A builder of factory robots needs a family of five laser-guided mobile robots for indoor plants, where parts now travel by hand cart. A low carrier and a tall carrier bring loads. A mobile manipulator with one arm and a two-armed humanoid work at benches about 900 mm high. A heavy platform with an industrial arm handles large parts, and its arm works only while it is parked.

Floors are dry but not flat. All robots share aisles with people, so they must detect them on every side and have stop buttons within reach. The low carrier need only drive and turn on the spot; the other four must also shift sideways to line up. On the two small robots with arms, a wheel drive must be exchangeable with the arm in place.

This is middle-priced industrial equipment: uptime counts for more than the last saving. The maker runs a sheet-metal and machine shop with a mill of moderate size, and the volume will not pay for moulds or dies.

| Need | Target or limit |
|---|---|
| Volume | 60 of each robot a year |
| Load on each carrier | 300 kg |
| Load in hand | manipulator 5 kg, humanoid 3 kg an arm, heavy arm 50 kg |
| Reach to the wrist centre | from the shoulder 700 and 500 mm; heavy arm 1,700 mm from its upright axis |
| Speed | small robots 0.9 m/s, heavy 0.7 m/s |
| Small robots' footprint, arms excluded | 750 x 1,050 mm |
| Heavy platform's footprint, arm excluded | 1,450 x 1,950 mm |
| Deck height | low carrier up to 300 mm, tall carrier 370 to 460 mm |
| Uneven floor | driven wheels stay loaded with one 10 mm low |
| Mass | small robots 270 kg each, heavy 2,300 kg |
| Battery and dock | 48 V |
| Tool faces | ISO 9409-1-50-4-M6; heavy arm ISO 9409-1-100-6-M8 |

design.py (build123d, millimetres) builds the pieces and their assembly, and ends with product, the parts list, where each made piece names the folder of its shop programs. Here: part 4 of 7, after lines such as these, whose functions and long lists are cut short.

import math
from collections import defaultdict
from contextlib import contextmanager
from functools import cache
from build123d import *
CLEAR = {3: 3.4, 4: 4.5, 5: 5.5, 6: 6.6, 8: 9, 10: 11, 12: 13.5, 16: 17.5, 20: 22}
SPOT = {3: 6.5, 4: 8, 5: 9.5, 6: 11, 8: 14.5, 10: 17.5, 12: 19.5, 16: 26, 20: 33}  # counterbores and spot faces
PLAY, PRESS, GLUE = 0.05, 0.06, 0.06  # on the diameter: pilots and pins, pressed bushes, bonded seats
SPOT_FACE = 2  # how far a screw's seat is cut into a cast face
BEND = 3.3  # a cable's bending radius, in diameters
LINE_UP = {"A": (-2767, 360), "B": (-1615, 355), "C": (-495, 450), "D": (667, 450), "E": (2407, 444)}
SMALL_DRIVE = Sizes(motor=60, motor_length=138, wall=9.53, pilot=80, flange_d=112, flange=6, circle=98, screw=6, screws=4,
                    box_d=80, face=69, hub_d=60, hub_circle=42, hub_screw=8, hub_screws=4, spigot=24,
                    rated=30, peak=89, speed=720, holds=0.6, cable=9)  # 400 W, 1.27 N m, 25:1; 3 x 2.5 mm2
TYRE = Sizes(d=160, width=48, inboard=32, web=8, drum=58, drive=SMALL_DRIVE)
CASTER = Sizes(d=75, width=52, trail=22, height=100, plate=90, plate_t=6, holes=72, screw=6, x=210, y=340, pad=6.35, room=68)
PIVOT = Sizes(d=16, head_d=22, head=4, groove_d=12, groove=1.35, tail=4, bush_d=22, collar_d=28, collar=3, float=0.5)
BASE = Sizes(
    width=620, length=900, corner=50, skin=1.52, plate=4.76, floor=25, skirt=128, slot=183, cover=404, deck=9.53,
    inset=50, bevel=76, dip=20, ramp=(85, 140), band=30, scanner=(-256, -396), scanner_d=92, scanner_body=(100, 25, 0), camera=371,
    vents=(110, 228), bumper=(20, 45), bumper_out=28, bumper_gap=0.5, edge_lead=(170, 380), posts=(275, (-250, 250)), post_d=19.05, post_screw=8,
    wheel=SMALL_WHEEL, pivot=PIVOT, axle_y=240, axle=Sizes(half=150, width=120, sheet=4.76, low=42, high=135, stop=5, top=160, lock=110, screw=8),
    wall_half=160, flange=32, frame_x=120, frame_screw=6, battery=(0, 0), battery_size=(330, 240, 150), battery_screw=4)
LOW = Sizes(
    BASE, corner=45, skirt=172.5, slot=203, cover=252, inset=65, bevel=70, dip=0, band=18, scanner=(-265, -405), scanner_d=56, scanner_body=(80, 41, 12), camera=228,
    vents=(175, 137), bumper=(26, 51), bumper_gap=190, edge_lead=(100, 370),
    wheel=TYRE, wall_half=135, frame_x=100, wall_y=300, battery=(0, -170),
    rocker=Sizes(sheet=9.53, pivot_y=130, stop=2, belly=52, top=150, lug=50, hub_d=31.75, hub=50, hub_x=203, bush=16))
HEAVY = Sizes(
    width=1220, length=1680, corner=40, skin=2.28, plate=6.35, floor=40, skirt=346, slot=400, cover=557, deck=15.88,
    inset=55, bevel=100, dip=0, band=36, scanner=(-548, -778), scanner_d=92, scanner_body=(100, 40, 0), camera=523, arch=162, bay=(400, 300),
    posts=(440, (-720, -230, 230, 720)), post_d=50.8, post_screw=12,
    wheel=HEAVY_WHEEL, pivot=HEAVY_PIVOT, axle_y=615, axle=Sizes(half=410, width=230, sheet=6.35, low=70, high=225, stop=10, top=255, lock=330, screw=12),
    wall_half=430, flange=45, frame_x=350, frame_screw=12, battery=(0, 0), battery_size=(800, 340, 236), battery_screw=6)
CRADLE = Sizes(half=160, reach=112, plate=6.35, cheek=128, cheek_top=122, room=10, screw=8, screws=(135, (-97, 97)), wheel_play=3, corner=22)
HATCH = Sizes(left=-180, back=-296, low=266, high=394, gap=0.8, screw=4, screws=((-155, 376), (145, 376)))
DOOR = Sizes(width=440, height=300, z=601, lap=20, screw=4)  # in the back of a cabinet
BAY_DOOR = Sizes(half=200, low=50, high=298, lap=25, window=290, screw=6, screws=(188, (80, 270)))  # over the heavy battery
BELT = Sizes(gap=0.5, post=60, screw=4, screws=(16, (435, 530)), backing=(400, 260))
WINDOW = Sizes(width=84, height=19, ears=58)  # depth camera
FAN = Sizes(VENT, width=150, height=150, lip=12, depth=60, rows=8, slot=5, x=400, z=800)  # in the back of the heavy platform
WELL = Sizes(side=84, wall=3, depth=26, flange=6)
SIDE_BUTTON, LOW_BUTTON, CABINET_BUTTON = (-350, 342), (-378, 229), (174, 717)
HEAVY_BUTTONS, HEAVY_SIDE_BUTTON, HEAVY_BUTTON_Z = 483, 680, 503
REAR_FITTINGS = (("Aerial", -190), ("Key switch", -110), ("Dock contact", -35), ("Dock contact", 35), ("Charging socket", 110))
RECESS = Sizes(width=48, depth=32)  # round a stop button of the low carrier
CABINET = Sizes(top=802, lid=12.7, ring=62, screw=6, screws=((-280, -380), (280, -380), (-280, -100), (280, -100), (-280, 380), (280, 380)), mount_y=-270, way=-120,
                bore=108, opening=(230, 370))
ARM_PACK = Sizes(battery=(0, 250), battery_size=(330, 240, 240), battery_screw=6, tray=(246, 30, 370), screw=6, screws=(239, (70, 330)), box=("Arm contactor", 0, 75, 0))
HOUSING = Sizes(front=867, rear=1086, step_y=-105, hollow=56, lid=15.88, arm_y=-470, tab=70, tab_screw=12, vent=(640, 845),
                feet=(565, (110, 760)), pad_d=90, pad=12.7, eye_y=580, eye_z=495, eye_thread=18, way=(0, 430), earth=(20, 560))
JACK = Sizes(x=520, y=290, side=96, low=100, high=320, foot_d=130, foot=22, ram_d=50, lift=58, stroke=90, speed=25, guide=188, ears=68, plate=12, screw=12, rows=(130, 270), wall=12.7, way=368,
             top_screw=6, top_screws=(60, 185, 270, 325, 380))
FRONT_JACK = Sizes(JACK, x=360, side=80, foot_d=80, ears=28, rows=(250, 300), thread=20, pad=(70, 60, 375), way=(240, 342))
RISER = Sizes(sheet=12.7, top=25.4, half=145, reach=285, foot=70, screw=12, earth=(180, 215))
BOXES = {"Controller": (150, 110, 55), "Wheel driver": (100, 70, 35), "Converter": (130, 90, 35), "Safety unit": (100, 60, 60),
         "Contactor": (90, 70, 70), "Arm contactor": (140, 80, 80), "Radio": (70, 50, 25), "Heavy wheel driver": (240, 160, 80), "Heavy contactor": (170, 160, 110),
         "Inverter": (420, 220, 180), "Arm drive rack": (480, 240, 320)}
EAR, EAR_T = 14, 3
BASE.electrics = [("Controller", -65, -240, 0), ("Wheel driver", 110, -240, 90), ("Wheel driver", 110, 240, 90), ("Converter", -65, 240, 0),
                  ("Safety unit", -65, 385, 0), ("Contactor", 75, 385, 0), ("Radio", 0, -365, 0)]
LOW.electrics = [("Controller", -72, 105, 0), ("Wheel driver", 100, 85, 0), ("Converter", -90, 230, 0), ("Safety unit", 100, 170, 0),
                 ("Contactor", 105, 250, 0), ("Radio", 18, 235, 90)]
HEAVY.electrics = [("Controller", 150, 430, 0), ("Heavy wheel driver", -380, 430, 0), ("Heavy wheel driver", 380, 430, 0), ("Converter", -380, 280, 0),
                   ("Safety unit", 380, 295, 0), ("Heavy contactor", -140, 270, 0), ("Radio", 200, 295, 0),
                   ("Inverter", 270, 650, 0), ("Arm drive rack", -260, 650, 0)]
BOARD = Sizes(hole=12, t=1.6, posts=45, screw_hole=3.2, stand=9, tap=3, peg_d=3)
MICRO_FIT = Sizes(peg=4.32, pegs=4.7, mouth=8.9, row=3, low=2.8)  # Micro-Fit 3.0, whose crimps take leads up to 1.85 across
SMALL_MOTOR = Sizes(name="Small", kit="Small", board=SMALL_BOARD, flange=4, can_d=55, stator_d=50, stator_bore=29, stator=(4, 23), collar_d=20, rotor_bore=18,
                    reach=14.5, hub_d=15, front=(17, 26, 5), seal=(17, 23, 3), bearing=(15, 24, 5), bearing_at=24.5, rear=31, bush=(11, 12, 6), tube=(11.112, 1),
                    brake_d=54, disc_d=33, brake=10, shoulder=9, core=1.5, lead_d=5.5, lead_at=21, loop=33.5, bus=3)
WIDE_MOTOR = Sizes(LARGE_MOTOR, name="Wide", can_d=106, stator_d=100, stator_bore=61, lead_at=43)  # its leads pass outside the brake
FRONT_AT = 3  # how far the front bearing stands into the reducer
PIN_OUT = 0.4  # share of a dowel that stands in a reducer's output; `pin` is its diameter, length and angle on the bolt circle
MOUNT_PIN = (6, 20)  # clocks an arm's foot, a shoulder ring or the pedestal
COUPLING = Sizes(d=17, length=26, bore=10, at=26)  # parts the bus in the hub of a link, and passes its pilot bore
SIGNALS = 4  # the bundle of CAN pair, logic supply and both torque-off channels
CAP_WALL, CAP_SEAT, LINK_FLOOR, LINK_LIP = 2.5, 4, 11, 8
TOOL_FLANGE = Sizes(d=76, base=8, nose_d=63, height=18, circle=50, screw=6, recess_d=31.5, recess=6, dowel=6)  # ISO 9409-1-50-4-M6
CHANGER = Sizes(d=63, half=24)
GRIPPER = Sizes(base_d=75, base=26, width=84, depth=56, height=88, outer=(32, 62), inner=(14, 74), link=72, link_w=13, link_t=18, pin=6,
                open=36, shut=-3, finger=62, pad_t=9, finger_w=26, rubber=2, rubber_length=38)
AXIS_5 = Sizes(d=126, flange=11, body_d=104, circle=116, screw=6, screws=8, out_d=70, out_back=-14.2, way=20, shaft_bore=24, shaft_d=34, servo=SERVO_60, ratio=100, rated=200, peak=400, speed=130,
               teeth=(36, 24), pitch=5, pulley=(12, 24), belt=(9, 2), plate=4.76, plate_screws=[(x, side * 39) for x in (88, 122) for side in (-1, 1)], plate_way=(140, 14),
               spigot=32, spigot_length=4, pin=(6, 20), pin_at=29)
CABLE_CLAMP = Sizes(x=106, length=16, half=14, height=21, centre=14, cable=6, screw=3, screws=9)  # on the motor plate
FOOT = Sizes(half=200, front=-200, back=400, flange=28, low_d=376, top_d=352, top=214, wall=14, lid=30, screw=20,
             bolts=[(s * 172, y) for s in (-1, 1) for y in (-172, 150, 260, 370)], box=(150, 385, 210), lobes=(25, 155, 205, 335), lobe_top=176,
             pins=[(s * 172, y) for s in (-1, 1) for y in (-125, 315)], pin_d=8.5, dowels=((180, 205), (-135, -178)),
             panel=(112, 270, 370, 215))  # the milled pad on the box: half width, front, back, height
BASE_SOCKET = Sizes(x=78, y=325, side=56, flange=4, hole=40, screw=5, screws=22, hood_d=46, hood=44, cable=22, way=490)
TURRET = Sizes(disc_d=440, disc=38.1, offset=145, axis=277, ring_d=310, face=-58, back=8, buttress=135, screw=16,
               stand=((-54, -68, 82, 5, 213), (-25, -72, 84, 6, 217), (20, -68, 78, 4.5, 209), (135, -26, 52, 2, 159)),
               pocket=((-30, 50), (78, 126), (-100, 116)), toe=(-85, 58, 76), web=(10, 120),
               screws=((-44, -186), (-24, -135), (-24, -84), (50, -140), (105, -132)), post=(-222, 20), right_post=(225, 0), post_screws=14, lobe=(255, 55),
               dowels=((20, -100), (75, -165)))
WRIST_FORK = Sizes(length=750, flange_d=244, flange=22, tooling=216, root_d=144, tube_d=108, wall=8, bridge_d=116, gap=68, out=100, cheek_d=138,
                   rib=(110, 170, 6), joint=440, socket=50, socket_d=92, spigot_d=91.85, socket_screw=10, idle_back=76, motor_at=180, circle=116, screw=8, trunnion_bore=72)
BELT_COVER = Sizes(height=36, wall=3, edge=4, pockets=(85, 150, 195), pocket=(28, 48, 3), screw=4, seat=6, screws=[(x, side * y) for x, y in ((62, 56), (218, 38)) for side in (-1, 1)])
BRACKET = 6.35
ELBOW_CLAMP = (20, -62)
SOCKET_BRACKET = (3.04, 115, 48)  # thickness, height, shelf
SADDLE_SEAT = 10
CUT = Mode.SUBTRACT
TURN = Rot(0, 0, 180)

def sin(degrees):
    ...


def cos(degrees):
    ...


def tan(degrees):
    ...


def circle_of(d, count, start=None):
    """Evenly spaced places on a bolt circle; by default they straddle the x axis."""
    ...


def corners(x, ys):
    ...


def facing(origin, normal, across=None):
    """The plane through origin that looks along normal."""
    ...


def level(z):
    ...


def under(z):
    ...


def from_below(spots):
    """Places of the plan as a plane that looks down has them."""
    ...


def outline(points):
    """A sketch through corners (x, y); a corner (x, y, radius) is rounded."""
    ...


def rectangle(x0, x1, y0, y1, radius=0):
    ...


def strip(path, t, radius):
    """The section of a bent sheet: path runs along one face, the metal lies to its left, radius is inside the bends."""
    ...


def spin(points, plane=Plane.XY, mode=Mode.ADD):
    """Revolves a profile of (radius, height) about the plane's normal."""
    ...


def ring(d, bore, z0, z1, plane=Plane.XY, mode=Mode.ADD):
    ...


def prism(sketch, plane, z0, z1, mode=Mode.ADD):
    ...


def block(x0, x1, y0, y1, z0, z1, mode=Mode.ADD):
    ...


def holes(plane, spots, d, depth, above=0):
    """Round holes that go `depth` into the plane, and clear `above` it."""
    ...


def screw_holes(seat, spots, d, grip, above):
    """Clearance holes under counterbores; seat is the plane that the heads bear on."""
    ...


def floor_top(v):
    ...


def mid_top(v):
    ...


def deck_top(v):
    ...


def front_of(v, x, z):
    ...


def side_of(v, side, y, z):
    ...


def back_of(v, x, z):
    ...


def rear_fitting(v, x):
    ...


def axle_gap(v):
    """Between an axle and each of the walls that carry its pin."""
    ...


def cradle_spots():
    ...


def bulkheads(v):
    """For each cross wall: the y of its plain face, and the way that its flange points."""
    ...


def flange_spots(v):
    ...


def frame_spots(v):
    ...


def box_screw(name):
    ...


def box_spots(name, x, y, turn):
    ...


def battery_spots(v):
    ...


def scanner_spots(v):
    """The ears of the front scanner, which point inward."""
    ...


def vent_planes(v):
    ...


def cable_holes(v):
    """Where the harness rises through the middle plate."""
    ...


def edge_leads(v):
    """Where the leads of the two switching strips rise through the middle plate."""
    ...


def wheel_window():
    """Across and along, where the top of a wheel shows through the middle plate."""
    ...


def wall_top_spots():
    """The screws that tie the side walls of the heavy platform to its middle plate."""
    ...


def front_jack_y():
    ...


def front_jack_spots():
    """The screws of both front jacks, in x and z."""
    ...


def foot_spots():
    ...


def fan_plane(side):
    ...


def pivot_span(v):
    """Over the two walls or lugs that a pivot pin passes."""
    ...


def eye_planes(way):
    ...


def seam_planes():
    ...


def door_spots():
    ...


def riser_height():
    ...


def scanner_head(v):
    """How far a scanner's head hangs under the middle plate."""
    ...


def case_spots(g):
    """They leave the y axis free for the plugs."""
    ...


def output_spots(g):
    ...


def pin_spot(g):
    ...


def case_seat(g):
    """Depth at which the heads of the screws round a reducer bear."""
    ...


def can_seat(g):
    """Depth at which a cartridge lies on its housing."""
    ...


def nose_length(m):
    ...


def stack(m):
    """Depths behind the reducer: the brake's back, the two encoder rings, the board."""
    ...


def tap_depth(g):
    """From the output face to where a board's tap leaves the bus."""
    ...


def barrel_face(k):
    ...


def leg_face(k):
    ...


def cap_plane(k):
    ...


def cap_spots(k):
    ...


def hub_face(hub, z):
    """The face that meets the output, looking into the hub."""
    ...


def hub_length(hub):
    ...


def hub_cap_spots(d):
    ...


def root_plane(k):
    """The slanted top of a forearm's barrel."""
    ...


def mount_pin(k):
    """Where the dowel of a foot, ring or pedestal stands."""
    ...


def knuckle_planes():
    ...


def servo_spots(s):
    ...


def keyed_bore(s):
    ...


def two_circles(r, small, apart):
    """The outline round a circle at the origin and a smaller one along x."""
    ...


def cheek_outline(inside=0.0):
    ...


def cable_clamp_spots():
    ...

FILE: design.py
@cache
def make_bend_input():
    """Wave generator and hollow shaft, with a flat for the pulley."""
    a = AXIS_5
    with BuildPart() as shaft:
        ring(a.out_d, a.shaft_bore, a.out_back + 0.2, -8.2)
        ring(a.shaft_d, a.shaft_bore, -8.2, a.pulley[1])
        block(a.shaft_d / 2 - 1, a.shaft_d, -a.shaft_d, a.shaft_d, *a.pulley, CUT)
    return shaft.part


def pulley_radius(teeth):
    """Over the tips of an HTD 5M pulley."""
    return round(teeth * AXIS_5.pitch / math.pi / 2 - 0.57, 2)


@cache
def make_pulley(on_motor):
    # Its teeth and the belt's are left off
    a, (low, high) = AXIS_5, AXIS_5.pulley
    r = pulley_radius(a.teeth[on_motor])
    with BuildPart() as pulley:
        spin([(0, low), (r + 3, low), (r + 3, low + 1), (r, low + 1), (r, high - 1), (r + 3, high - 1), (r + 3, high), (0, high)])
        if on_motor:
            keyed_bore(a.servo)
        else:
            ring(a.shaft_d + GLUE, 0, low, high, mode=CUT)
            block(a.shaft_d / 2 - 1 + GLUE / 2, a.shaft_d / 2 + 1, -8, 8, low, high)
    return pulley.part


@cache
def make_toothed_belt():
    (width, thick), (r, small), middle = AXIS_5.belt, map(pulley_radius, AXIS_5.teeth), sum(AXIS_5.pulley) / 2
    with BuildPart() as belt:
        prism(two_circles(r + thick, small + thick, WRIST_FORK.motor_at), level(middle), -width / 2, width / 2)
        prism(two_circles(r, small, WRIST_FORK.motor_at), level(middle), -width / 2, width / 2, CUT)
    return belt.part


@cache
def make_motor_plate():
    """Its slots set the belt's tension."""
    a, s, x = AXIS_5, AXIS_5.servo, WRIST_FORK.motor_at
    with BuildPart() as plate:
        with BuildSketch():
            add(outline([(76, -48, 6), (136, -48, 6), (x + 36, -36, 14), (x + 36, 36, 14), (136, 48, 6), (76, 48, 6)]))
            with Locations(*a.plate_screws):
                SlotCenterToCenter(4, CLEAR[a.screw], mode=CUT)
        extrude(amount=a.plate)
        holes(facing((x, 0, a.plate), (0, 0, 1)), [(0, 0)], s.pilot + 0.4, a.plate)
        holes(facing((x, 0, a.plate), (0, 0, 1)), servo_spots(s), s.screw, a.plate)
        holes(level(a.plate), [(a.plate_way[0], 0)], a.plate_way[1], a.plate)
        holes(level(a.plate), cable_clamp_spots(), CABLE_CLAMP.screw, a.plate)
    return plate.part


@cache
def make_belt_cover():
    k, (length, width, depth) = BELT_COVER, BELT_COVER.pocket
    with BuildPart() as cover:
        prism(cheek_outline(), Plane.XY, 0, k.height)
        chamfer(cover.faces().sort_by(Axis.Z)[-1].edges(), k.edge)
        prism(cheek_outline(k.wall), Plane.XY, 0, k.height - k.wall - 2, CUT)
        prism(cheek_outline(k.wall + 3), Plane.XY, 0, k.height - k.wall, CUT)
        for x in k.pockets:
            prism(rectangle(x - length / 2 - k.wall, x + length / 2 + k.wall, -width / 2 - k.wall, width / 2 + k.wall, 8 + k.wall), level(k.height), -depth - k.wall, 0)
            prism(rectangle(x - length / 2, x + length / 2, -width / 2, width / 2, 8), level(k.height), -depth, 0, CUT)
        for x, y in k.screws:
            prism(rectangle(x - 7, x + 7, y - 7, y + 7, 6.9), Plane.XY, 0, k.height - k.edge)
        prism(cheek_outline(), Plane.XY, 0, k.height, Mode.INTERSECT)
        screw_holes(level(k.seat), k.screws, k.screw, k.seat, k.height)
        for x, y in k.screws[2:]:  # at the narrow end the counterbores open outward
            half = SPOT[k.screw] / 2
            prism(rectangle(0, 3 * half, -half, half), facing((x, y, 0), (0, 0, 1), (x - WRIST_FORK.motor_at, y, 0)), k.seat, k.height, CUT)
    return cover.part


# ================================================================ industrial arm: brackets for a dress pack
@cache
def make_arm_bracket():
    """On the lower arm; y runs along the arm."""
    with BuildPart() as bracket:
        prism(outline([(-36, -170, 10), (36, -170, 10), (62, -20, 20), (42, 75, 10), (-42, 75, 10), (-62, -20, 20)]), Plane.XY, 0, BRACKET)
        holes(level(BRACKET), corners(16, [0]), CLEAR[6], BRACKET)
        holes(level(BRACKET), corners(30, [-62]), 6, BRACKET)
    return bracket.part


@cache
def make_hose_clamp():
    with BuildPart() as clamp:
        prism(outline([(-39, 0), (39, 0), (39, 10), (22, 10), (22, 44, 18), (-22, 44, 18), (-22, 10), (-39, 10)]), Plane.XZ, -20, 20)
        holes(Plane.XZ.offset(20), [(0, 22)], 30, 40)
        holes(level(10), corners(30, [0]), CLEAR[6], 10)
    return clamp.part


@cache
def make_turret_bracket():
    x, y = TURRET.post
    with BuildPart() as bracket:
        prism(strip([(x - 125, 90), (x - 125, 0), (x + 100, 0)], BRACKET, 8), Plane.XZ, -y - 38, -y + 38)
        prism(outline([(y - 38, 0), (y + 38, 0), (y + 38, 45), (y + 12, 90, 8), (y - 12, 90, 8), (y - 38, 45)]), Plane.YZ, x - 200, 0, Mode.INTERSECT)
        holes(level(BRACKET), [(x, y + side * TURRET.post_screws) for side in (-1, 1)], CLEAR[8], BRACKET)
    return bracket.part


@cache
def make_turret_block():
    """Stands on each lobe of the turntable; the left one carries the bracket."""
    gap = TURRET.post_screws
    with BuildPart() as part:
        prism(rectangle(-25.4, 25.4, -gap - 16, gap + 16), Plane.XY, 0, 38.1)
        holes(level(38.1), [(0, -gap), (0, gap)], CLEAR[8], 38.1)
    return part.part


@cache
def make_hose_saddle():
    """Stands on the turret's bracket, under the same two screws."""
    gap = TURRET.post_screws
    with BuildPart() as saddle:
        prism(rectangle(-19, 19, -gap - 14, gap + 14, 3), Plane.XY, 0, 28)
        screw_holes(level(SADDLE_SEAT), [(0, -gap), (0, gap)], 8, SADDLE_SEAT, 28)
    return saddle.part


@cache
def make_socket_bracket():
    """Lies under the user socket, and ends above it in a shelf for the tool's lines; x runs up."""
    t, top, reach = SOCKET_BRACKET
    with BuildPart() as bracket:
        prism(strip([(-26, 0), (top, 0), (top, reach)], t, 4), Plane.XZ, -20, 20)
        holes(level(t), corners(16, [0]), CLEAR[6], t)
    return bracket.part


@cache
def make_elbow_plate():
    """On the elbow's left pad; x runs up, y back along the forearm."""
    with BuildPart() as plate:
        prism(outline([(-88, -70, 20), (-146, -112, 6), (-146, -142, 6), (100, -110, 12), (150, -30, 20), (150, 25, 12), (40, 50, 12), (-88, 50, 6)]), Plane.XY, 0, BRACKET)
        holes(facing((*ELBOW_CLAMP, BRACKET), (0, 0, 1)), corners(30, [0]), 6, BRACKET)
        holes(level(BRACKET), corners(16, [0]), CLEAR[6], BRACKET)
    return plate.part


@cache
def make_elbow_outrigger():
    """Welded to the elbow plate; drawn in that plate's frame."""
    with BuildPart() as arm:
        prism(strip([(-126, BRACKET), (-126, 215), (-200, 215)], BRACKET, 8), Plane.YZ, -200, -40)
        prism(outline([(-140, 0), (-44, 0), (-44, 130), (-70, 185), (-70, 230), (-196, 230), (-196, 190), (-140, 160)]), Plane.XZ, 0, 220, Mode.INTERSECT)
    return arm.part


@cache
def make_user_socket():
    """Ends the 26-pin user line."""
    with BuildPart() as socket:
        prism(rectangle(-26, 26, -20, 20, 4), Plane.XY, 0, 5)
        prism(rectangle(-44, 44, -48, -12, 6), Plane.XY, 0, 62)
        holes(level(5), corners(16, [0]), CLEAR[6], 5)
    return socket.part


# ================================================================ putting it together
places, bodies = defaultdict(list), defaultdict(list, frame=[])
joins, joints, drives, couples, followers, loops, stops, tools, wheels, cables, order = ([] for _ in range(11))
benches = [order]
X, Y, Z = Vector(1, 0, 0), Vector(0, 1, 0), Vector(0, 0, 1)
FLIP = Rot(180, 0, 0)
SIDES = (Location(), TURN)  # a vehicle's skin repeats after half a turn


def point(frame, at=(0, 0, 0)):
    return [round(v, 4) for v in (frame * Pos(*at)).position]


def heading(frame, way=Z):
    return [round(v, 7) for v in ((frame * Pos(*way)).position - frame.position).normalized()]


def copy_of(piece, place, body):
    places[piece].append(place)
    bodies[body].append(f"{piece}-{len(places[piece])}")
    return bodies[body][-1]


def step(names, frame, way, travel, then=None):
    """`then` is a further move outward, in the product's axes."""
    way_in = {"path": [[travel * v for v in heading(frame, way)], list(then)]} if then else {"from": heading(frame, way), "travel": travel}
    benches[-1].append({"put": names, **(way_in if benches[-1] else {})})


def fit(piece, place, body="frame", way=Z, travel=60, then=None, **joined):
    """One copy, brought from `way` in its own frame; further words name how it is joined, and to what."""
    name = copy_of(piece, place, body)
    step([name], place, way, travel, then)
    joins.extend([name, other, how] for how, others in joined.items() for other in ([others] if isinstance(others, str) else others))
    return name


def fit_unit(parts, way=Z, travel=60):
    """The parts of one bought unit, each with its place and body."""
    names = [copy_of(*part) for part in parts]
    step(names, parts[0][1], way, travel)
    return names


def screws(seat, spots, d, length, body="frame", kind="Screw", clear=2, then=None):
    """seat is the face under the heads; the tips start `clear` above it."""
    step([copy_of(f"{kind} M{d}x{length}", seat * Pos(x, y), body) for x, y in spots], seat, Z, length + clear, then)


@contextmanager
def aside(name, frame, way=Z, travel=100):
    """What is fitted inside is built on a bench, and then brought from `way`."""
    benches.append([])
    yield
    steps = benches.pop()
    benches[-1].append({"group": name, "steps": steps})
    step([f"@{name}"], frame, way, travel)


def hinge(name, on, moves, frame, limits=None, pose=0, axis=Z, **more):
    joints.append({"name": name, "type": "hinge", "on": on, "moves": moves, "at": point(frame), "axis": heading(frame, axis), **more})
    if limits:
        joints[-1]["range"] = [limit - pose for limit in limits]


def drive(joint, by, rated, peak, speed, brake=True):
    drives.append({"joint": joint, "by": list(by), "rated": rated, "peak": peak, "speed": speed, "brake": brake})


def cable(d, *runs, finish="black rubber"):
    """Each run is a body, a frame and corners in that frame; the corners are rounded to the cable's bending radius."""
    through = [(body, Vector(point(frame, at))) for body, frame, *points in runs for at in points]
    ways = [(b - a).normalized() for (_, a), (_, b) in zip(through, through[1:])]
    spans = [(b - a).length for (_, a), (_, b) in zip(through, through[1:])]
    needs = [0, *(BEND * d * tan(u.get_angle(w) / 2) for u, w in zip(ways, ways[1:])), 0]
    shares = [min(1, 0.96 * span / (a + b or 1)) for span, a, b in zip(spans, needs, needs[1:])]
    points = []
    for k, ((body, at), need) in enumerate(zip(through, needs)):
        before, after = max(k - 1, 0), min(k, len(ways) - 1)
        reach = need * min(shares[before], shares[after])
        ends = [(at - ways[before] * reach, ways[before]), (at + ways[after] * reach, ways[after])] if reach > 0.5 else [(at, ways[after])]
        points += [[body, [round(v, 2) for v in place], [round(v, 4) for v in way]] for place, way in ends]
    cables.append({"d": d, "finish": finish, "through": points})


# ---------------------------------------------------------------- vehicles
def weld_nuts(seat, spots, d, on):
    for x, y in spots:
        fit(f"Weld nut M{d}", seat * Pos(x, y), travel=20, weld=on)


def grommets(piece, face, spots, plate):
    for x, y in spots:
        fit(piece, face * Pos(x, y), travel=25, snap=plate)


def earth_lug(place):
    fit("Earth lug", place, travel=20)
    screws(place * Pos(0, 0, 1.5), [(0, 0)], 6, 12)


def panel_fitting(panel, thickness, piece="Stop button"):
    fit(piece, panel)
    fit("Button nut", panel * Pos(0, 0, -thickness) * FLIP, travel=48)


def sunk_button(panel, skin):
    fit("Button well", panel, way=-Z, travel=CABINET.ring + 10, then=(0, 0, 200), glue=skin)
    panel_fitting(panel * Pos(0, 0, WELL.wall - WELL.depth), WELL.wall)


def shelf_of(v):
    """The height at which a vehicle's electrics stand."""
    return {LOW: floor_top, BASE: mid_top, HEAVY: deck_top}[v](v)

def electrics(v, at):
    shelf = at * Pos(0, 0, shelf_of(v))
    for name, x, y, turn in v.electrics:
        fit(name, shelf * Pos(x, y) * Rot(0, 0, turn), travel=BOXES[name][2] + 20)
        screws(shelf * Pos(0, 0, EAR_T), box_spots(name, x, y, turn), box_screw(name), 2 * box_screw(name))


def wheel_drive(name, size, v, wheel, seat, body):
    """A gear motor and its wheel; seat is the face that carries them, looking outward."""
    d, hub = v.wheel.drive, seat * Pos(0, 0, v.wheel.drive.face)
    case, output = fit_unit([(f"{size} gear motor", seat, body), (f"{size} gear output", hub, name)], travel=d.wall + d.motor_length + 5)
    screws(seat * Pos(0, 0, d.flange), circle_of(d.circle, d.screws), d.screw, 16 if d is SMALL_DRIVE else 30, body)
    tyre = fit(wheel, hub, name, travel=v.wheel.inboard + 10)
    screws(hub * Pos(0, 0, v.wheel.web), circle_of(d.hub_circle, d.hub_screws), d.hub_screw, 20 if d is SMALL_DRIVE else 35, name)
    hinge(name, body, name, Pos(*point(seat)), axis=X)
    drive(name, (case, output), d.rated, d.peak, d.speed)
    wheels.append([name, tyre])


def pivot_pin(kind, v, head):
    """head is the face under the pin's head."""
    fit(f"{kind} pivot pin", head, travel=pivot_span(v) + v.flange * (v is HEAVY) + 15, then=(0, 0, v.slot) if v is HEAVY else None)
    clip = head * Pos(0, 0, -pivot_span(v) - v.pivot.float - v.pivot.groove + 0.02)
    fit("E-clip", clip, way=Y, travel=25)


def axle(unit, kind, v, at, rear, floor):
    """A channel with two wheel drives, hung on a pin. The rear one rocks; the front one is locked by two screws through spacers."""
    a, d, size = v.axle, v.wheel.drive, "Small" if v is BASE else "Heavy"
    body, end = (f"{unit} axle", "rear") if rear else ("frame", "front")
    middle = at * Pos(0, v.axle_y if rear else -v.axle_y)
    faces = [middle * facing((0, way * a.width / 2, v.wheel.d / 2), (0, way, 0), (-way, 0, 0)).location for way in (-1, 1)]
    ends = [middle * facing((side * a.half, 0, v.wheel.d / 2), (side, 0, 0), (0, side, 0)).location for side in (-1, 1)]
    inner = faces[not rear]
    with aside(f"{unit} {end} axle", at, travel=v.slot + 20):
        channel = fit(f"{kind} axle channel", middle, body)
        plates = [fit(f"{kind} axle end", place, body, weld=channel) for place in ends]
        for face in faces:
            fit(f"{kind} pivot bush", face, body, travel=15, press=channel)
        if not rear:
            weld_nuts(inner * Pos(0, 0, -a.sheet) * FLIP, corners(a.lock, [0]), a.screw, channel)
        for side, place in zip(("left", "right"), ends):
            hand = "left" if (side == "left") != rear else "right"
            wheel_drive(f"{unit} {end} {side} wheel", size, v, f"{size} {hand}-hand wheel", place * Pos(0, 0, d.wall), body)
    pivot_pin(kind, v, inner * Pos(0, 0, axle_gap(v) + v.plate))
    if rear:
        swing = round(math.degrees(a.stop / (a.half + d.wall)), 2)
        hinge(body, "frame", body, faces[1], (-swing, swing), holds_by="load")  # the floor sets its angle
        stops.extend({"joint": body, "at": way * swing, "between": [plate, floor]} for way, plate in zip((-1, 1), plates))
    else:
        for x, _ in corners(a.lock, [0]):
            step([copy_of(f"Axle spacer M{a.screw}", inner * Pos(x, 0), body)], at, Z, v.slot)
        screws(inner * Pos(0, 0, axle_gap(v) + v.plate), corners(a.lock, [0]), a.screw, 20 if v is BASE else 30, clear=v.flange + 5, then=(0, 0, v.slot))


def cradle(unit, at, rear):
    """An axle of the small base is hung in its cradle on the bench, and both go in from below."""
    v, middle = BASE, at * Pos(0, BASE.axle_y if rear else -BASE.axle_y)
    face = middle * under(v.floor).location
    with aside(f"{unit} {'rear' if rear else 'front'} cradle", at, -Z, v.wheel.d):
        plate = fit("Cradle plate", face)
        for side in SIDES:
            fit("Cradle cheek", middle * side * Plane.XZ.offset(v.axle.width / 2 + axle_gap(v)).location, way=Y, weld=plate)
        axle(unit, "Base", v, at, rear, plate)
    screws(face * Pos(0, 0, CRADLE.plate), corners(*CRADLE.screws), CRADLE.screw, 25, kind="Sunk screw")


def caster(name, at, body):
    c = CASTER
    hub = at * facing((0, c.trail, c.d / 2), (1, 0, 0)).location
    *_, tyre = fit_unit([("Caster plate", at, body), ("Caster fork", at, f"{name} fork"), ("Caster wheel", hub, name)], -Z, c.height + 10)
    screws(at * under(c.height - c.plate_t).location, corners(c.holes / 2, (-c.holes / 2, c.holes / 2)), c.screw, 12, body)
    hinge(f"{name} swivel", body, f"{name} fork", at)
    hinge(name, f"{name} fork", name, hub)
    wheels.append([name, tyre])


def low_running_gear(at, floor):
    """The arms of two front casters on the frame, and on each side the lugs for a rocker with the drive wheel and a rear caster."""
    r, c, p = LOW.rocker, CASTER, PIVOT
    gap = r.hub / 2 + p.collar + p.float
    sides = []
    for side, name in ((-1, "left"), (1, "right")):
        line = at * Pos(side * c.x, 0)
        upright = line * Plane.YZ.offset(-r.sheet / 2).location
        pivot = at * facing((side * r.hub_x, r.pivot_y, TYRE.d / 2), (1, 0, 0)).location
        with aside(f"A {name} caster arm", at):
            arm = fit("Caster arm", upright, weld=floor)
            fit("Caster pad", line * Pos(0, -c.y, c.height), way=-Z, weld=arm)
        for z in (gap, -gap - c.pad):
            fit("Rocker lug", pivot * Pos(0, 0, z), way=Y, weld=floor)
        sides.append((side, name, line, upright, pivot))
    return sides


def low_wheels(at, floor, sides):
    r, c = LOW.rocker, CASTER
    for side, name, line, upright, pivot in sides:
        body = f"A {name} rocker"
        caster(f"A front {name} caster", line * Pos(0, -c.y), "frame")
        with aside(body, at, travel=LOW.slot):
            rocker = fit("Rocker", upright, body)
            fit("Caster pad", line * Pos(0, c.y, c.height), body, -Z, weld=rocker)
            hub = fit("Rocker hub", pivot * Pos(0, 0, -r.hub / 2), body, weld=rocker)
            for end in (Location(), FLIP):
                fit("Rocker bush", pivot * end * Pos(0, 0, r.hub / 2), body, travel=r.bush + 5, press=hub)
            caster(f"A rear {name} caster", line * Pos(0, c.y), body)
            wheel_drive(f"A {name} wheel", "Small", LOW, "Drive wheel", line * facing((side * r.sheet / 2, 0, TYRE.d / 2), (side, 0, 0)).location, body)
        pivot_pin("Low", LOW, pivot * (Rot(0, 180, 0) if side > 0 else Location()) * Pos(0, 0, pivot_span(LOW) / 2))
        swing = round(math.degrees(r.stop / r.belly), 2)
        hinge(body, "frame", body, pivot, (-swing, swing), holds_by="load")  # the floor sets its angle
        stops.extend({"joint": body, "at": way * swing, "between": [rocker, floor]} for way in (-1, 1))


def jack_bays(at, floor, cross):
    v, walls = HEAVY, []
    for way, side in zip((1, -1), SIDES):
        place = at * Plane.YZ.offset(way * (v.wall_half + JACK.wall / 2) - JACK.wall / 2).location
        walls.append(fit("Side wall", place, way=Z * way, travel=v.flange, then=(0, 0, v.slot), weld=[floor, *cross[1:3]]))
        for y in (-v.bay[0] - 10, v.bay[0] + 10 + v.plate):
            fit("Bay end", at * side * Plane.XZ.offset(-y).location, way=Y, travel=v.slot, weld=[floor, walls[-1]])
        fit("Jack pad", front_wall(at) * Pos(way * FRONT_JACK.x, 0), travel=120, weld=cross[0])
    return walls


def front_wall(at):
    """The front face of the foremost bulkhead."""
    return at * Plane.XZ.offset(HEAVY.plate - bulkheads(HEAVY)[0][0]).location


def bay_face(at, side):
    return at * side * Plane.YZ.offset(HEAVY.wall_half + JACK.wall).location


def jack(name, piece, place, way):
    parts = fit_unit([(piece, place, "frame"), (f"{piece} ram", place, name)], way, HEAVY.slot)
    joints.append({"name": name, "type": "slide", "on": "frame", "moves": name, "at": point(place, (0, 0, JACK.low)), "axis": [0, 0, -1], "range": [0, JACK.stroke]})
    drive(name, parts, 10000, 15000, JACK.speed)  # its driver ends the stroke at 1.5 kN; the brake then holds what the arm's swing adds


def jacks(at, walls, bulkhead):
    """A front jack goes in through the floor plate; the same holes in the next bulkhead pass a driver to its screws."""
    k = FRONT_JACK
    for n, (way, side, wall) in enumerate(zip((1, -1), SIDES, walls), 1):
        grommets("Wall grommet", bay_face(at, side), [(way * JACK.y, JACK.way)], wall)
        place = at * Pos(way * JACK.x, JACK.y) * side
        jack(f"E jack {n}", "Jack", place, Z)
        screws(place * Plane.YZ.offset(HEAVY.wall_half + JACK.wall - JACK.x + JACK.plate).location, corners(JACK.ears, JACK.rows), JACK.screw, 25)
        jack(f"E jack {n + 2}", "Front jack", at * Pos(way * k.x, front_jack_y()), -Z)
    screws(front_wall(at) * under(-HEAVY.plate).location, from_below(front_jack_spots()), k.screw, 35)
    grommets("Bulkhead grommet", front_wall(at), corners(k.way[0], [k.way[1]]), bulkhead)


def chassis(unit, kind, v):
    """The welded tub with everything that stands in it."""
    at = Pos(*LINE_UP[unit])
    floor = fit(f"{kind} floor plate", at)
    if v is BASE:
        weld_nuts(at * Pos(0, 0, floor_top(v)), cradle_spots(), CRADLE.screw, floor)
    cross = []
    for n, (y, way) in enumerate(bulkheads(v), 1):
        place = at * Pos(0, y) * SIDES[way < 0]
        with aside(f"{unit} bulkhead {n}", at, travel=v.slot):
            cross.append(fit(f"{kind} bulkhead", place, weld=floor))
            weld_nuts(place * under(v.slot - v.plate).location, from_below(flange_spots(v)), v.frame_screw, cross[-1])
    if v is BASE:
        first = fit("Base slot wall", at, travel=v.slot, weld=floor)
        walls = [first, fit("Base slot wall", at * TURN, travel=v.slot, weld=[floor, first])]
        skirt = fit("Base skirt", at, travel=v.slot, weld=floor)
        for side, wall in zip(SIDES, walls):
            fit("Scanner shelf", at * side, travel=v.slot, weld=[skirt, wall])
        for side, wall in zip(SIDES, walls):
            fit("Base ledge", at * side, travel=v.slot, weld=[skirt, wall])
        for side, wall in zip(SIDES, walls):
            fit("Base light band", at * side, way=X - Y, glue=wall)
            inside = facing((-v.edge_lead[0], v.inset + v.skin - v.length / 2, v.bumper[1] - 7), (0, 1, 0))
            grommets("Skin grommet", at * side * inside.location, [(0, 0)], wall)
    elif v is LOW:
        sides = low_running_gear(at, floor)
        skirt = fit("Low skirt", at, travel=v.slot, weld=floor)
        for plane in vent_planes(v):
            fit("Vent", at * plane.location, travel=25, snap=skirt)
        low_wheels(at, floor, sides)
    else:
        walls = jack_bays(at, floor, cross)
        first = fit("Heavy skirt", at, way=-Y, travel=v.length / 2, weld=floor)
        fit("Heavy skirt", at * TURN, way=-Y, travel=v.length / 2, weld=[floor, first])
    for side in () if v is HEAVY else SIDES:
        switch = fit(f"{kind} switching strip", at * side, way=-Y, travel=v.length / 2, glue=skirt)
        fit(f"{kind} bumper", at * side, way=-Y, travel=v.length / 2, glue=switch)
    for rear in () if v is LOW else (False, True):
        if v is BASE:
            cradle(unit, at, rear)
        else:
            axle(unit, kind, v, at, rear, floor)
    if v is HEAVY:
        jacks(at, walls, cross[0])
    if v is LOW:
        electrics(v, at)
    piece, way, travel, length = ("Heavy battery", X, v.width, 10) if v is HEAVY else ("Battery", Z, v.slot, 8)
    fit(piece, at * Pos(*v.battery, floor_top(v)), way=way, travel=travel)
    screws(at * level(floor_top(v) + EAR_T).location, battery_spots(v), v.battery_screw, length)
    for side in SIDES if v is HEAVY else ():
        fit("Bay door", bay_face(at, side), travel=200)
        screws(bay_face(at, side) * Pos(0, 0, v.skin), corners(*BAY_DOOR.screws), BAY_DOOR.screw, 12)
    return at


def camera(seat):
    fit("Depth camera", seat, way=-Z, travel=15)
    screws(seat * under(-EAR_T).location, corners(WINDOW.ears, [0]), 3, 6)


def rear_fittings(v, at):
    for name, x in REAR_FITTINGS:
        panel_fitting(at * rear_fitting(v, x).location, v.skin, name)


def belts(at):
    """They go on last, and come off with nothing else moved; their cables are unplugged once a half has slid out by a hand's width."""
    v, window = HEAVY, at * front_of(HEAVY, 0, HEAVY.camera).location * Pos(0, 0, -HEAVY.skin)
    with aside("E front belt", at, -Y, v.length / 2 + 10):
        fit("Camera plate", window, way=-Z, travel=20, weld=fit("Front belt", at))
        camera(window * Pos(0, 0, -BASE.plate))
        for side in (-1, 1):
            panel_fitting(at * front_of(v, side * HEAVY_BUTTONS, HEAVY_BUTTON_Z).location, v.skin)
    with aside("E rear belt", at, Y, v.length / 2 + 10):
        fit("Rear belt", at)
        rear_fittings(v, at)
        for side in (-1, 1):
            panel_fitting(at * side_of(v, side, HEAVY_SIDE_BUTTON, HEAVY_BUTTON_Z).location, v.skin)
    for plane in seam_planes():
        screws(at * plane.location, corners(*BELT.screws), BELT.screw, 6, kind="Button screw")
    for plane in eye_planes(-1) + eye_planes(1):
        fit("Lifting eye", at * plane.location, travel=20)


def upper_body(unit, kind, v, at):
    """The middle plate with cover, posts and sensors: it lifts off as one."""
    shelf, window = at * level(mid_top(v)).location, at * front_of(v, 0, v.camera).location * Pos(0, 0, -v.skin)
    with aside(f"{unit} upper body", at, travel=v.slot):
        plate = fit(f"{kind} middle plate", at)
        if v is not BASE:
            first = fit(f"{kind} slot wall", at, way=-Z, weld=plate)
            walls = [first, fit(f"{kind} slot wall", at * TURN, way=-Z, weld=[plate, first])]
            fit(f"{kind} ledge", at, way=-Z, weld=walls)
        for x, y in corners(*v.posts):
            fit(f"{kind} deck post", shelf * Pos(x, y), weld=plate)
        if v is HEAVY:
            front, rear = BELT.backing
            backing = [plane for side in (-1, 1) for plane in (front_of(v, side * front, 0), back_of(v, side * rear, 0))]
            for piece, planes in (("Eye post", eye_planes(-1) + eye_planes(1)), ("Belt post", seam_planes() + backing)):
                for plane in planes:
                    fit(piece, at * plane.location * Pos(0, 0, -v.skin), travel=20, weld=plate)
        else:
            cover = fit(f"{kind} cover", at, travel=v.cover - v.slot + 10, weld=plate)
        recesses = {side: at * facing((side * v.width / 2, side * LOW_BUTTON[0], LOW_BUTTON[1]), (side, 0, 0), (0, side, 0)).location for side in (-1, 1) if v is LOW}
        for place in recesses.values():
            fit("Button recess", place, way=Y, weld=[plate, cover])
        if v is not HEAVY:
            fit("Hatch backing" if v is BASE else "Camera plate", window, way=-Z, travel=20, weld=cover)
        if v is BASE:
            fit("Hatch stop", at * Plane.YZ.offset(v.width / 2 - v.skin).location, way=-Z, travel=20, weld=cover)
        grommets("Heavy grommet" if v is HEAVY else "Grommet", shelf, cable_holes(v), plate)
        grommets("Lead grommet", shelf, edge_leads(v), plate)
        if v is not HEAVY:
            camera(window * Pos(0, 0, -BASE.plate))
        for side, wall in () if v is BASE else zip(SIDES, walls):
            fit(f"{kind} light band", at * side, way=X - Y, travel=80, glue=wall)
        for side in SIDES:
            mount = at * side * Pos(*v.scanner, v.slot)
            fit(f"{kind} scanner", mount, travel=v.cover - v.slot + scanner_head(v))
            screws(mount * Pos(0, 0, v.plate + EAR_T), scanner_spots(v), 4, 8)
        if v is BASE:
            for x, y in corners(wheel_window()[0], (-v.axle_y, v.axle_y)):
                fit("Wheel guard", shelf * Pos(x, y), glue=plate)
            for plane in vent_planes(v):
                fit("Vent", at * plane.location, travel=25, snap=cover)
            sunk_button(at * side_of(v, -1, -SIDE_BUTTON[0], SIDE_BUTTON[1]).location, cover)
            with aside(f"{unit} hatch", at, -Y, 200):
                sunk_button(at * side_of(v, 1, *SIDE_BUTTON).location, fit("Hatch", at))
            screws(at * front_of(v, 0, 0).location, HATCH.screws, HATCH.screw, 6, kind="Button screw")
        for place in recesses.values():
            panel_fitting(place * Pos(0, 0, -RECESS.depth), v.skin)
        if v is BASE:
            electrics(v, at)
        if v is not HEAVY:
            rear_fittings(v, at)
    screws(shelf, frame_spots(v), v.frame_screw, 25 if v is HEAVY else 16)
    if v is HEAVY:
        screws(shelf, wall_top_spots(), JACK.top_screw, 20)
    return fit("Cabinet deck" if unit in "CD" else f"{kind} deck", at)


def carrier_top(kind, v, at, deck):
    top = at * level(deck_top(v)).location
    screws(top, corners(*v.posts), v.post_screw, 35 if v is HEAVY else 25, kind="Sunk screw")
    if v is not HEAVY:
        fit(f"{kind} mat", top, glue=deck)


def cabinet(unit, at):
    v, top, doorway = BASE, CABINET.top - CABINET.lid, at * back_of(BASE, 0, DOOR.z).location * Pos(0, 0, -BASE.skin)
    with aside(f"{unit} cabinet", at):
        skin = fit("Cabinet", at)
        fit("Cabinet ring", at * Pos(0, 0, deck_top(v)), way=-Z, weld=skin)
        with aside(f"{unit} upper ring", at):
            upper = fit("Cabinet ring", at * Pos(0, 0, top - v.plate), weld=skin)
            weld_nuts(at * under(top - v.plate).location, from_below(CABINET.screws), CABINET.screw, upper)
        fit("Door frame", doorway, way=-Z, travel=20, weld=skin)
        sunk_button(at * front_of(v, *CABINET_BUTTON).location, skin)
    for side in (-1, 1):
        spots = [(side * v.posts[0], y) for y in v.posts[1]]
        screws(at * Pos(0, 0, deck_top(v) + v.plate), spots, v.post_screw, 25, then=(-side * CABINET.ring, 0, 0))
    k, tray = ARM_PACK, at * Pos(0, 0, deck_top(v) + v.plate)
    fit("Battery tray", at * Pos(0, 0, deck_top(v)), travel=CABINET.top - v.cover)
    screws(tray, corners(*k.screws), k.screw, 12)
    fit("Arm battery", tray * Pos(*k.battery), travel=CABINET.top - v.cover)
    screws(tray * Pos(0, 0, EAR_T), battery_spots(k), k.battery_screw, 8)
    fit(k.box[0], tray * Pos(*k.box[1:3]), travel=CABINET.top - v.cover)
    screws(tray * Pos(0, 0, EAR_T), box_spots(*k.box), box_screw(k.box[0]), 8)
    fit("Cabinet door", doorway)
    screws(doorway * Pos(0, 0, v.skin), door_spots(), DOOR.screw, 6, kind="Button screw")


@contextmanager
def cabinet_top(unit, at, piece, mount):
    """What stands on the top is screwed to it from below, and both are lowered onto the cabinet."""
    top = at * Pos(0, 0, CABINET.top - CABINET.lid)
    with aside(f"{unit} cabinet top", at):
        yield
        plate = fit(piece, top, way=-Z)
        dowel(MOUNT_PIN, top * Pos(0, CABINET.mount_y) * Pos(*mount_pin(mount), CABINET.lid - MOUNT_PIN[1] / 2), "frame", plate, -Z)
        screws(top * Pos(0, CABINET.mount_y) * FLIP, circle_of(mount.circle, 4), mount.screw, 25)
    screws(at * Pos(0, 0, CABINET.top), CABINET.screws, CABINET.screw, 25, kind="Sunk screw")


def heavy_housing(at, plate):
    v, k, r = HEAVY, HOUSING, RISER
    deck, base = at * level(deck_top(v)).location, at * Pos(0, k.arm_y, deck_top(v))
    grommets("Deck grommet", deck, [k.way], plate)
    with aside("E riser", at):
        sole = fit("Riser sole", base)
        walls = []
        for side in SIDES:
            middle = base * Pos(0, (FOOT.front + FOOT.back) / 2, r.sheet) * side
            walls.append(fit("Riser side", middle * Plane.YZ.offset(r.half - r.sheet).location, way=Y, weld=sole))
        for side in SIDES:
            middle = base * Pos(0, (FOOT.front + FOOT.back) / 2, r.sheet) * side
            fit("Riser end", middle * Plane.XZ.offset(RISER.reach - r.sheet).location, way=Z, weld=[sole, *walls])
        top = fit("Riser top", base * Pos(0, 0, r.sheet + riser_height()), weld=walls)
    screws(deck * Pos(0, 0, r.sheet), foot_spots(), r.screw, 30)
    earth_lug(base * Pos(*r.earth, r.sheet))
    earth_lug(deck * Pos(*k.earth))
    electrics(v, at)
    with aside("E housing", at, travel=k.rear - v.cover):
        rear = fit("Rear housing", at)
        front = fit("Front housing", at, way=-Y, weld=rear)
        sheet = fit("Front deck", at, travel=k.rear - k.front + 10, weld=[front, rear])
        grommets("Housing grommet", at * Pos(0, k.arm_y, k.front), [(0, BASE_SOCKET.way)], sheet)
        fit("Hollow wall", at * Pos(0, k.arm_y), travel=k.rear - k.front + 10, weld=[sheet, rear])
        for piece, z, way in (("Housing foot", deck_top(v), -Z), ("Nut plate", k.rear - v.deck, Z)):
            for x, y in corners(*k.feet):
                fit(piece, at * Pos(x, y, z) * SIDES[x < 0], way=way, travel=20, weld=rear)
        for side in (-1, 1):
            fit("Heavy vent", at * side_of(v, side, *k.vent).location, travel=25, snap=rear)
            fit("Filter fan", at * fan_plane(side).location, travel=FAN.depth + 10, snap=rear)
    for side in (-1, 1):
        spots = [(side * k.feet[0], y) for y in k.feet[1]]
        screws(deck * Pos(0, 0, v.plate), spots, k.tab_screw, 20, clear=k.front - v.cover, then=(-side * k.tab, 0, 0))
    fit("Rear top", at * Pos(0, 0, k.rear))
    for x, y in corners(*k.feet):
        fit("Load pad", at * Pos(x, y, k.rear + k.lid))
    screws(at * Pos(0, 0, k.rear + k.lid + k.pad), corners(*k.feet), k.tab_screw, 45, kind="Sunk screw")
    return top


# ---------------------------------------------------------------- collaborative joints and arms
def joint_leads(m, board, body):
    """The phases come round the board's rim to their plug, and the taps of the bus over it to theirs. The brake plugs in under the board."""
    b, stator, pitch = m.board, stack(m).board - m.stator[1], MICRO_FIT.row
    (brake_x, brake_y), safety, columns = b.brake, b.safety, 3 * b.pins // b.rows
    rows = [(BOARD.t + MICRO_FIT.low + pitch * row, m.core * (b.rows - 1 - row)) for row in range(b.rows)]
    bundle = sorted(circle_of(1.16 * m.core, 3, 90) + (circle_of(3.1 * m.core, 9, 30) if b.pins > 1 else []))
    contacts = [(pitch * (column - (columns - 1) / 2), *row) for column in range(columns) for row in rows]
    for (x, y), (pin, mouth, inside) in zip(bundle, contacts):
        y, loop, low = m.lead_at + y, m.loop - inside, inside - 5.2
        cable(m.core, (body, board, (x, y, -stator), (x, y, low - 8 * (m is WIDE_MOTOR)), (pin, loop, low), (pin, loop, mouth), (pin, b.motor + MICRO_FIT.mouth, mouth)), finish="red plastic")
    taps = [(-4.5, 0, "red"), (-1.5, 0, "black"), (4.5, 0, "green")]
    if b.rows > 1:
        taps += [(1.5, 0, "black"), (-4.5, 1, "red"), (-1.5, 1, "red"), (1.5, 1, "black")]
    for x, row, colour in taps:
        mouth, loop, over = rows[row][0], m.loop - m.core * row, rows[-1][0] + 6 * m.core
        cable(m.core, (body, board, (0, 0, BOARD.tap), (x, -b.bus, over), (x, -loop, over), (x, -loop, mouth), (x, -b.bus - MICRO_FIT.mouth, mouth)), finish=f"{colour} plastic")
    for y in (-0.6, 0.6):
        cable(1, (body, board, (brake_x - 8, brake_y + y + 4, -BOARD.stand), (brake_x - 8, brake_y + y + 4, -2), (brake_x - 2, brake_y + y + 1, -2)), finish="blue plastic")
    cable(1.8, (body, board, (0, 0, BOARD.tap), (0.4 * safety[0], 0.4 * safety[1], 15), (*safety, 15), (*safety, BOARD.t + 4)), finish="yellow plastic")


def output_name(g):
    return f"Reducer output {getattr(g, 'output', g.name)}"


def cartridge(joint, g, face, body, out, turned, speed):
    """One joint: face is the output face as the housing sees it, out as the link that is screwed to it does."""
    m, rotor, depth, size = g.motor, f"{joint} rotor", stack(g.motor), g.motor.kit
    motor, inner_end = (frame * Pos(0, 0, -g.length) for frame in (face, out))
    with aside(f"{joint} cartridge", face, travel=g.length + depth.board + 15):
        can = fit(f"Motor can {g.size}", motor, body)
        seat = motor * Pos(0, 0, -m.bearing_at - m.bearing[2])
        outer, inner = fit_unit([(f"{size} bearing outer", seat, body), (f"{size} bearing inner", seat, rotor)])
        joins.append([outer, can, "glue"])
        stator = fit(f"{m.name} stator", motor, body, glue=can)
        with aside(rotor, face, travel=depth.board + 15):
            shaft = fit(f"{size} motor shaft", motor, rotor, press=inner)
            magnets = fit(f"{m.name} rotor", motor, rotor, -Z, glue=shaft)
            fit(f"{size} tube bush", motor * Pos(0, 0, m.reach - m.bush[2]), rotor, travel=15, press=shaft)
            fit(f"{size} tube bush", motor * Pos(0, 0, -depth.motor_ring - 3), rotor, -Z, 15, press=shaft)
        seat = motor * Pos(0, 0, FRONT_AT - m.front[2])
        outer, inner = fit_unit([(f"{size} front bearing outer", seat, body), (f"{size} front bearing inner", seat, rotor)], travel=30)
        shield = fit(f"{m.name} front shield", motor, body, travel=30, glue=[can, outer])
        joins.append([inner, shaft, "press"])
        fit(f"{size} shaft seal", motor * Pos(0, 0, nose_length(m) - m.seal[2]), body, travel=20, press=shield)
        _, output, generator = fit_unit([(f"Reducer {g.name}", face, body), (output_name(g), out, turned), (f"Wave generator {g.name}", motor, rotor)])
        joins.append([generator, shaft, "glue"])
        _, disc = fit_unit([(f"Brake {g.size}", motor, body), (f"Brake disc {g.size}", motor, rotor)], -Z)
        joins.append([disc, shaft, "glue"])
        fit(f"{size} motor ring", motor, rotor, -Z, glue=shaft)
        tube = fit(f"{size} centre tube", inner_end, turned, travel=g.length + depth.board + 5, glue=output)
        fit(f"{size} output ring", inner_end * Pos(0, 0, -depth.output_ring - 2.5), turned, -Z, glue=tube)
        back = motor * Pos(0, 0, -depth.brake) * FLIP
        step([copy_of("Board spacer", back * Pos(x, y), body) for x, y in circle_of(BOARD.posts, 2, 0)], back, Z, 15)
        fit(f"{size} joint board", back * Pos(0, 0, BOARD.stand), body)
        screws(back * Pos(0, 0, BOARD.stand + BOARD.t), circle_of(BOARD.posts, 2, 0), 3, 25 if m is SMALL_MOTOR else 30, body)
    screws(face * Pos(0, 0, -case_seat(g)), case_spots(g), g.screw, 5 * math.ceil((can_seat(g) - 1) / 5), body)
    hinge(rotor, body, rotor, face)
    couples.append({"follows": rotor, "drive": joint, "ratio": g.ratio, "between": [generator, output], "unit": True})
    drive(joint, (stator, magnets), g.rated, g.peak, speed)
    joint_leads(m, back * Pos(0, 0, BOARD.stand), body)


def dowel(size, place, body, link, way=Z, clear=25):
    """Pressed into `link`; place is the pin's lower end."""
    fit(f"Dowel {size[0]}x{size[1]}", place, body, way, size[1] + clear, press=link)


def output_dowel(g, out, body, link, clear=25):
    dowel(g.pin, out * Pos(*pin_spot(g), -PIN_OUT * g.pin[1]), body, link, clear=clear)


def output_screws(g, out, body, link, first=0):
    output_dowel(g, out, body, link, 100)
    screws(out * Pos(0, 0, LINK_FLOOR - SPOT_FACE), output_spots(g)[first:], g.out_screw, 16 if g.out_screw == 5 else 20, body, clear=90)


def cap(piece, seat, spots, body, place=None):
    name = copy_of(piece, place or seat, body)
    step([name], seat, Z, 40)
    screws(seat * Pos(0, 0, CAP_SEAT), spots, 3, 10, body)


def hub_cap(d, seat, body):
    cap(f"Hub cap {d}", seat, hub_cap_spots(d), body)


def module(name, k, place, body, in_barrel, in_leg, speed):
    """in_barrel, in_leg: each joint's name, the frame of the link on its output, and that link."""
    fit(f"{name} housing", place, body)
    for plane, (joint, out, turned) in ((barrel_face(k), in_barrel), (leg_face(k), in_leg)):
        cartridge(joint, k.gear, place * plane.location, body, out, turned, speed)
    cap(f"{name} cap", place * cap_plane(k).location, cap_spots(k), body, place)


def bus(d, *runs):
    """Plus and minus as loose cores d across, and the bundle of signals beside them."""
    for y, finish in ((d / 2, "red plastic"), (-d / 2, "black plastic")):
        cable(d, *((body, frame * Pos(0, y), *points) for body, frame, *points in runs), finish=finish)
    cable(SIGNALS, *runs, finish="green plastic")


def coupling(place, body, back, out):
    """Hangs in the bus; it comes through a hub's mouth along `out`, and then against `back`."""
    name = copy_of("Bus coupling", place, body)
    benches[-1].append({"put": [name], "path": [list(back), list(out)]})


def through_module(k, place, body):
    """Lays the bus between a module's two boards, and gives its ways from the leg's and from the barrel's output to their boards."""
    m, tap = k.gear.motor, tap_depth(k.gear)
    low, back = tap - k.long, tap - k.short
    pass_z, far = min(low + 11, -m.brake_d / 2 - 5), max(back + 24, 30)
    bus(m.bus, (body, place, (0, 0, low - 2), (3, 0, pass_z), (far, 0, pass_z + 6), (far, 0, 0), (back, 0, 0)))
    return (body, place, (0, 0, -k.long - 4), (0, 0, low - 2)), (body, place, (-k.short - 4, 0, 0), (back, 0, 0))


def backward(run):
    return (*run[:2], *run[:1:-1])


def through_beam(rows):
    return [((x0 + x1) / 2, 0, z) for z, x0, x1, _ in rows[1:-1]]


def gripper(arm, flange, body):
    k, t = GRIPPER, TOOL_FLANGE
    couple = flange * Pos(0, 0, t.height + CHANGER.half)
    back = couple * Pos(0, 0, CHANGER.half)
    fit("Tool changer", couple, body)
    screws(couple * Pos(0, 0, 12 - CHANGER.half), circle_of(t.circle, 4), t.screw, 20, body)
    with aside(f"{arm} gripper", flange):
        parts = [("Gripper", back, body), ("Gripper palm", back * Pos(0, 0, k.height), body)]
        planes = knuckle_planes()
        for n, (outer, inner) in enumerate((planes[:2], planes[2:]), 1):
            outer, inner = back * outer.location, back * inner.location
            tip = Pos(k.link * sin(k.open), k.link * cos(k.open))
            name = f"{arm} finger {n}"
            parts += [("Gripper sector link", inner * Rot(0, 0, -k.open), f"{name} drive"), ("Gripper link", outer * Rot(0, 0, -k.open), f"{name} link"),
                      ("Gripper finger", outer * tip, name), ("Gripper pad", outer * tip, name)]
            hinge(f"{arm} grip" if n == 1 else f"{name} drive", body, f"{name} drive", inner, (0, k.open - k.shut) if n == 1 else None)
            hinge(f"{name} link", body, f"{name} link", outer)
            hinge(name, f"{name} drive", name, inner * tip)
            loops.append({"between": [name, f"{name} link"], "at": point(outer * tip), "axis": heading(outer)})
        names = fit_unit(parts)
        couples.append({"follows": f"{arm} finger 2 drive", "drive": f"{arm} grip", "ratio": 1, "between": [names[6], names[2]], "unit": True})
        drive(f"{arm} grip", (names[0], names[2]), 34, 36, 60, brake=False)  # its worm holds the grip
        fit("Tool plate", couple, body, -Z)
        screws(couple * under(CHANGER.half - 12).location, circle_of(t.circle, 4), t.screw, 20, body)
    return back


def cobot(arm, names, sizes, base, on, pose, limits, mounted, speed, payload, supply):
    """A six-axis arm; base is the first output's face, looking along the arm. `mounted` fastens the shoulder, and supply is the run that feeds it."""
    shoulder, upper, elbow, fore, wrist = sizes
    axis, link = [f"{arm}{n}" for n in range(1, 7)], [on, *(f"{arm} link {n}" for n in range(1, 7))]
    f1 = base * Rot(0, 0, pose[0]) * Pos(0, 0, shoulder.long)
    f2 = f1 * Rot(pose[1], 0, 0)
    f3 = f2 * Pos(0, 0, upper.length) * Rot(pose[2], 0, 0)
    f4 = f3 * Pos(0, 0, elbow.long) * Rot(0, 0, pose[3])
    f5 = f4 * Pos(0, 0, fore.length - elbow.long) * Rot(pose[4], 0, 0)
    f6 = f5 * Pos(0, 0, wrist.long) * Rot(0, 0, pose[5])
    for n, frame in enumerate((f1, f2, f3, f4, f5, f6)):
        hinge(axis[n], link[n], link[n + 1], frame, (-limits[n], limits[n]), pose[n], X if n in (1, 2, 4) else Z)
    out2, out3 = (f2 * hub_face(hub, z).location for hub, z in zip(upper.hubs, (0, upper.length)))
    out5 = f4 * hub_face(fore.hub, fore.length - fore.start).location
    elbow_at, wrist_at = f3 * FLIP, f5 * Rot(0, 180, 0)

    with mounted():
        module(names[0], shoulder, f1, link[1], (axis[1], out2, link[2]), (axis[0], base * FLIP, on), speed)
    upper_link = fit(names[1], f2, link[2], -X, 30)
    output_screws(shoulder.gear, out2, link[2], upper_link)
    with aside(f"{arm} elbow", out3, -Z, 30):
        module(names[2], elbow, elbow_at, link[3], (axis[2], out3, link[2]), (axis[3], f4, link[4]), speed)
    output_screws(elbow.gear, out3, link[2], upper_link)
    fore_link = fit(names[3], f4, link[4], travel=30)
    output_screws(elbow.gear, f4, link[4], fore_link)
    with aside(f"{arm} wrist", out5, -Z, 30):
        module(names[4], wrist, wrist_at, link[5], (axis[4], out5, link[4]), (axis[5], f6, link[6]), 180)
    output_screws(wrist.gear, out5, link[4], fore_link)
    inside, tip, at = [(hub.face + hub.out) / 2 for hub in (*upper.hubs, fore.hub)], fore.length - fore.start, COUPLING.at
    for x, z, way, frame, out, body in ((inside[0], 0, 1, f2, out2, link[2]), (inside[1], upper.length, -1, f2, out3, link[2]), (inside[2], tip, -1, f4, out5, link[4])):
        coupling(frame * Pos(x, 0, z + way * at - COUPLING.length / 2), body, Vector(heading(frame)) * -way * at, Vector(heading(out)) * 70)
    for hub, out, body in ((upper.hubs[0], out2, link[2]), (upper.hubs[1], out3, link[2]), (fore.hub, out5, link[4])):
        hub_cap(hub.cap, out * Pos(0, 0, hub_length(hub)), body)
    hub_cap(fore.root.cap, f4 * root_plane(fore).location, link[4])
    with aside(f"{arm} flange", f6, travel=30):
        flange = fit("Tool flange", f6, link[6])
        fit("Dowel pin", f6 * Pos(TOOL_FLANGE.circle / 2, 0), link[6], travel=30, press=flange)
    output_screws(wrist.gear, f6, link[6], flange, 1)
    back = gripper(arm, f6, link[6])
    tools.append({"on": f"Gripper-{len(places['Gripper'])}", "at": point(back, (0, 0, GRIPPER.height + GRIPPER.link)), "payload_kg": payload})

    legs, barrels = zip(through_module(shoulder, f1, link[1]), through_module(elbow, elbow_at, link[3]), through_module(wrist, wrist_at, link[5]))
    past, heavy = at + COUPLING.length, shoulder.gear.motor.bus
    bus(heavy, supply, legs[0])
    bus(heavy, backward(barrels[0]), (link[2], f2, (inside[0], 0, 0), (inside[0], 0, past), *through_beam(upper.beam),
                                      (inside[1], 0, upper.length - past), (inside[1], 0, upper.length)), barrels[1])
    bus(wrist.gear.motor.bus, backward(legs[1]), (link[4], f4, (0, 0, 16), *through_beam(fore.beam), (inside[2], 0, tip - past), (inside[2], 0, tip)), barrels[2])
    # The tool's lead starts at the barrel's board and hangs in a bow, so that the sixth axis twists it over its whole length.
    _, _, (x, _, _), (_, _, z) = *legs[2][:2], barrels[2][-1], legs[2][-1]
    cable(SIGNALS, (link[5], wrist_at, (x, 0, 0), (x + 28, 0, 4), (x + 28, 0, z + 14), (3, 0, z + 9), (0, 0, z - 4)), (link[6], back, (0, 0, -CHANGER.half), (0, 0, 0)))


def arm_supply(at):
    """From the arm contactor in the cabinet to below the top's hole."""
    x, y, z = arm_socket(0)
    return ("frame", at, (x, y, z), (x, y, z + 70), (0, CABINET.mount_y, z + 90), (0, CABINET.mount_y, CABINET.top - 110))
